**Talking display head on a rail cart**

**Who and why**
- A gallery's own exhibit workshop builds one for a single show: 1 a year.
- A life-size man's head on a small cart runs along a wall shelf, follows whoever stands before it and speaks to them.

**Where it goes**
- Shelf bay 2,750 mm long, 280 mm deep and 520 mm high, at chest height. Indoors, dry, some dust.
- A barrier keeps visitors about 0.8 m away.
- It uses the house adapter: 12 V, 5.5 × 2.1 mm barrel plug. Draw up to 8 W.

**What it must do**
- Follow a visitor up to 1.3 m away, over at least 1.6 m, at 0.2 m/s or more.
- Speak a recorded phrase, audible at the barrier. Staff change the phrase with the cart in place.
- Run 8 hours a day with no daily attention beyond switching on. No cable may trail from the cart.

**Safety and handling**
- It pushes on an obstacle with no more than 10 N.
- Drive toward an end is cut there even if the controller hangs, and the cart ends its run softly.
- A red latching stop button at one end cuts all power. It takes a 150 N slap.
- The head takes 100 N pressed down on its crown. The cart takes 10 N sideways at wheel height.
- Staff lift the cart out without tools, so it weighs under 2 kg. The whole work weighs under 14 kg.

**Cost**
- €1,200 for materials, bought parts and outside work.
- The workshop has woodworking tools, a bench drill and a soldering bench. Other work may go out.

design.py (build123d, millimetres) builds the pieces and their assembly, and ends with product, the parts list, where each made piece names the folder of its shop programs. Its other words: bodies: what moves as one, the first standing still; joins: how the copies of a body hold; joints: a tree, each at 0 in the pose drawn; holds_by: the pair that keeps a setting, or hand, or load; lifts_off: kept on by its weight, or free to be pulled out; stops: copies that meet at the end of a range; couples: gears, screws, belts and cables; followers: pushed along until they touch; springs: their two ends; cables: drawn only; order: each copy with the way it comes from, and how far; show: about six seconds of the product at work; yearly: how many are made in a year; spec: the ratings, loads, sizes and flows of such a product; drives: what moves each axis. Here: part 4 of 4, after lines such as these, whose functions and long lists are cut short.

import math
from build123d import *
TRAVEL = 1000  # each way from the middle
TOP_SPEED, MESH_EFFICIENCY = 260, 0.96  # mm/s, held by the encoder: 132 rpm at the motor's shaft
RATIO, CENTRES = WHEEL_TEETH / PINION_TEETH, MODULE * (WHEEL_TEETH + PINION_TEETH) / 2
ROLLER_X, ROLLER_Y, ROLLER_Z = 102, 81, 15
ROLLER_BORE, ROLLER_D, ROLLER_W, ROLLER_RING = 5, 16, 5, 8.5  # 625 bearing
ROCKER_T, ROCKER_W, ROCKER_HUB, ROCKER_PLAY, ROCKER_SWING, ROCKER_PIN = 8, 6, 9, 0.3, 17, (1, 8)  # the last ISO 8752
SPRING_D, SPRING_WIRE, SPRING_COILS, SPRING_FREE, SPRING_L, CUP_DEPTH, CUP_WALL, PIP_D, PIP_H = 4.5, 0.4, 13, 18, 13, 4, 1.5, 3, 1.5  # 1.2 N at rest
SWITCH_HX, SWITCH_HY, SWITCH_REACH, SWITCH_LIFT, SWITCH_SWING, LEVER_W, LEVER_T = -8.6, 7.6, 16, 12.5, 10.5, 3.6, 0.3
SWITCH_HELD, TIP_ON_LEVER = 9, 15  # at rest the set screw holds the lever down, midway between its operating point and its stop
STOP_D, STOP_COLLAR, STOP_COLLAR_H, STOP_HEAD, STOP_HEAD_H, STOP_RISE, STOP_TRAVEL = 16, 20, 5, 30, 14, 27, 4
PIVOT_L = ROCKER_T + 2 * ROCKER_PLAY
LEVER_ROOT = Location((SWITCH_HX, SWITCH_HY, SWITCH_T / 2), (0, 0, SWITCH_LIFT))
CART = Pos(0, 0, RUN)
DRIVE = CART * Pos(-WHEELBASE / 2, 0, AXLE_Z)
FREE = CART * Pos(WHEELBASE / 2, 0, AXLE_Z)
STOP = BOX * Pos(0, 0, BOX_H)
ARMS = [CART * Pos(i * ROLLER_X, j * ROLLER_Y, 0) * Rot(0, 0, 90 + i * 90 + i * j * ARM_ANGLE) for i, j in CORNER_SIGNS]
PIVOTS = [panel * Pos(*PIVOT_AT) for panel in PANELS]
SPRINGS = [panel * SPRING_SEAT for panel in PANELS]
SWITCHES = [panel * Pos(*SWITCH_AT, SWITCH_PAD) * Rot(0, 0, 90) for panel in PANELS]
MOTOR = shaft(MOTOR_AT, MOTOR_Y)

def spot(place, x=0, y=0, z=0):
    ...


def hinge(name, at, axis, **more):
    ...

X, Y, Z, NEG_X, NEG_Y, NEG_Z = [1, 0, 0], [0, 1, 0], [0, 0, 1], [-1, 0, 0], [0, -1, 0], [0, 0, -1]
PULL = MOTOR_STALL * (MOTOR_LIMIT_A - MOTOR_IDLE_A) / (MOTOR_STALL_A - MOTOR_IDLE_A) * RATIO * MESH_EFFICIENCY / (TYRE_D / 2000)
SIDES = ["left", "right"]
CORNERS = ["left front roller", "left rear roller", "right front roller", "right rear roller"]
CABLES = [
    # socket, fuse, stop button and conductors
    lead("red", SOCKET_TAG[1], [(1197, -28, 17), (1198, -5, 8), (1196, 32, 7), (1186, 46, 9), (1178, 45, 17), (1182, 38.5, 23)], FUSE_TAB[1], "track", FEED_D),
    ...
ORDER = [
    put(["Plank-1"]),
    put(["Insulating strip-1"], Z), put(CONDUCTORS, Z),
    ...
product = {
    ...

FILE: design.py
    "joints": [
        # The cart rests in the trough, and lifts off in the middle once both gate lips are taken off. Its range ends where the pads are first met.
        {"name": "travel", "type": "slide", "on": "track", "moves": "cart", "at": spot(CART), "axis": X, "range": [-TRAVEL, TRAVEL], "lifts_off": True},
        hinge("drive axle", spot(DRIVE), Y), hinge("free axle", spot(FREE), Y), hinge("motor shaft", spot(MOTOR), Y),
        *[hinge(name, spot(place, z=ROLLER_Z + ROLLER_W / 2), Z) for name, place in zip(CORNERS, ARMS)],
        *[hinge(f"{side} feeler", spot(place, z=PIVOT_L / 2), axis, range=[0, ROCKER_SWING]) for side, place, axis in zip(SIDES, PIVOTS, (NEG_X, X))],
        *[hinge(f"{side} switch", spot(place * LEVER_ROOT), axis, range=[-SWITCH_HELD, SWITCH_SWING - SWITCH_HELD]) for side, place, axis in zip(SIDES, SWITCHES, (NEG_X, X))],
        {"name": "stop button", "type": "slide", "on": "track", "moves": "stop button", "at": spot(STOP), "axis": NEG_Z, "range": [0, STOP_TRAVEL],
         "holds_by": ["Stop button head-1", "Stop button body-1"]},
    ],
    "stops": [*[{"joint": "travel", "at": way * TRAVEL, "between": ["Chassis-1", pad]} for way, pad in ((-1, "End pad-1"), (1, "End pad-3"))],
              *[{"joint": f"{side} feeler", "at": at, "between": [f"Feeler rocker-{n}", f"End panel-{n}"]} for n, side in enumerate(SIDES, 1) for at in (0, ROCKER_SWING)]],
    "couples": [
        {"follows": "drive axle", "drive": "travel", "friction": True, "between": ["Tyre-1", "Insulating strip-1"]},
        {"follows": "free axle", "drive": "travel", "friction": True, "between": ["Tyre-3", "Insulating strip-1"]},
        {"follows": "motor shaft", "drive": "drive axle", "ratio": -RATIO, "between": ["Motor pinion-1", "Axle gear-1"]},
    ],

    # The striker swings its feeler 12 degrees aside. The set screw then leaves the lever, and the switch opens within 8.
    "followers": [*[{"joint": f"{side} feeler", "between": [f"Feeler-{n}", f"Striker-{n}"], "toward": -1} for n, side in enumerate(SIDES, 1)],
                  *[{"joint": f"{side} switch", "between": [f"End switch lever-{n}", f"Adjusting screw-{n}"], "toward": -1} for n, side in enumerate(SIDES, 1)]],
    "springs": [{"copy": f"Feeler spring-{n}", "from": ["cart", spot(place)], "to": [f"{side} feeler", spot(place, z=SPRING_L)]}
                for n, (side, place) in enumerate(zip(SIDES, SPRINGS), 1)],
    "drives": [{"joint": "travel", "by": ["Motor-1", "Motor shaft-1"], "rated": round(PULL, 1), "peak": round(PULL, 1), "speed": TOP_SPEED, "brake": False}],
    # 12 V, 2 A: plug-in adapter > socket > 1.25 A fuse > stop button > conductors > two carbons a pole > board J1. The stop button cuts everything.
    # Motor, 0.2 A running: its own diode and capacitor > DRV8870 bridge, held to 0.43 A by its 0.47 ohm shunt > J2, poles 1 and 6.
    # The bridge drives or coasts, and never shorts the motor: the gearing's drag stops the cart from full speed in 25 to 55, without pitching it.
    # Encoder: 5 V from J2 pole 5 to the motor's pin 2, and ground from pole 2 to its pin 5, so these two leads cross.
    # Its channels: J2, poles 3 and 4 > ATtiny861. It homes on the left switch at 60 mm/s, ramps the speed at 1 m/s2 and stops 20 before either switch.
    # Obstruction: shunt > analogue input of the ATtiny861, read in the middle of each pulse. It allows 0.04 A (0.6 N) over the running current, which it
    # learns as it homes, and the share of the measured acceleration; a hand at the crown takes 1 N to spin the tyres and 1.6 N to lift an axle.
    # After 0.1 s at that limit it cuts the motor, waits, and homes again.
    # End switches: J3 > 10 k each > ATtiny861 and a transistor at the bridge. Each is held shut at rest; when it opens, or a lead breaks,
    # its transistor cuts the drive toward that end, 70 before the pads and whatever the controller asks, and the cart can still back away.
    # 5 V, 1 A: a second diode, 2200 uF and a switching regulator > ATtiny861, voice chip, amplifier, encoder and both sensors (33 mA each).
    # Sensors: J6 and J7 > analogue inputs of the ATtiny861. Loudspeaker, 8 ohm, 1 W: ISD2560 voice chip > volume trimmer > bridged class B amplifier, 0.6 W > J5.
    # The record button, line input, trimmer and programming header stand on the board's open end, where a hand reaches them with the cart on its track.
    "cables": CABLES,
    "order": ORDER,
    "show": [{"move": {"travel": -TRAVEL / 2}, "seconds": 2.1}, {"move": {"travel": TRAVEL / 2 + 20}, "seconds": 4.2}],
    "spec": {
        "grams": 12000,  # an estimate, for cart and track together
        "volts": 12, "watts": 8,
        "loads": [{"on": "Head-1", "newtons": 100, "way": NEG_Z}, {"on": "Guide roller-1", "newtons": 10, "way": Y},
                  {"on": "Stop button head-1", "newtons": 150, "way": NEG_Z}]},
}
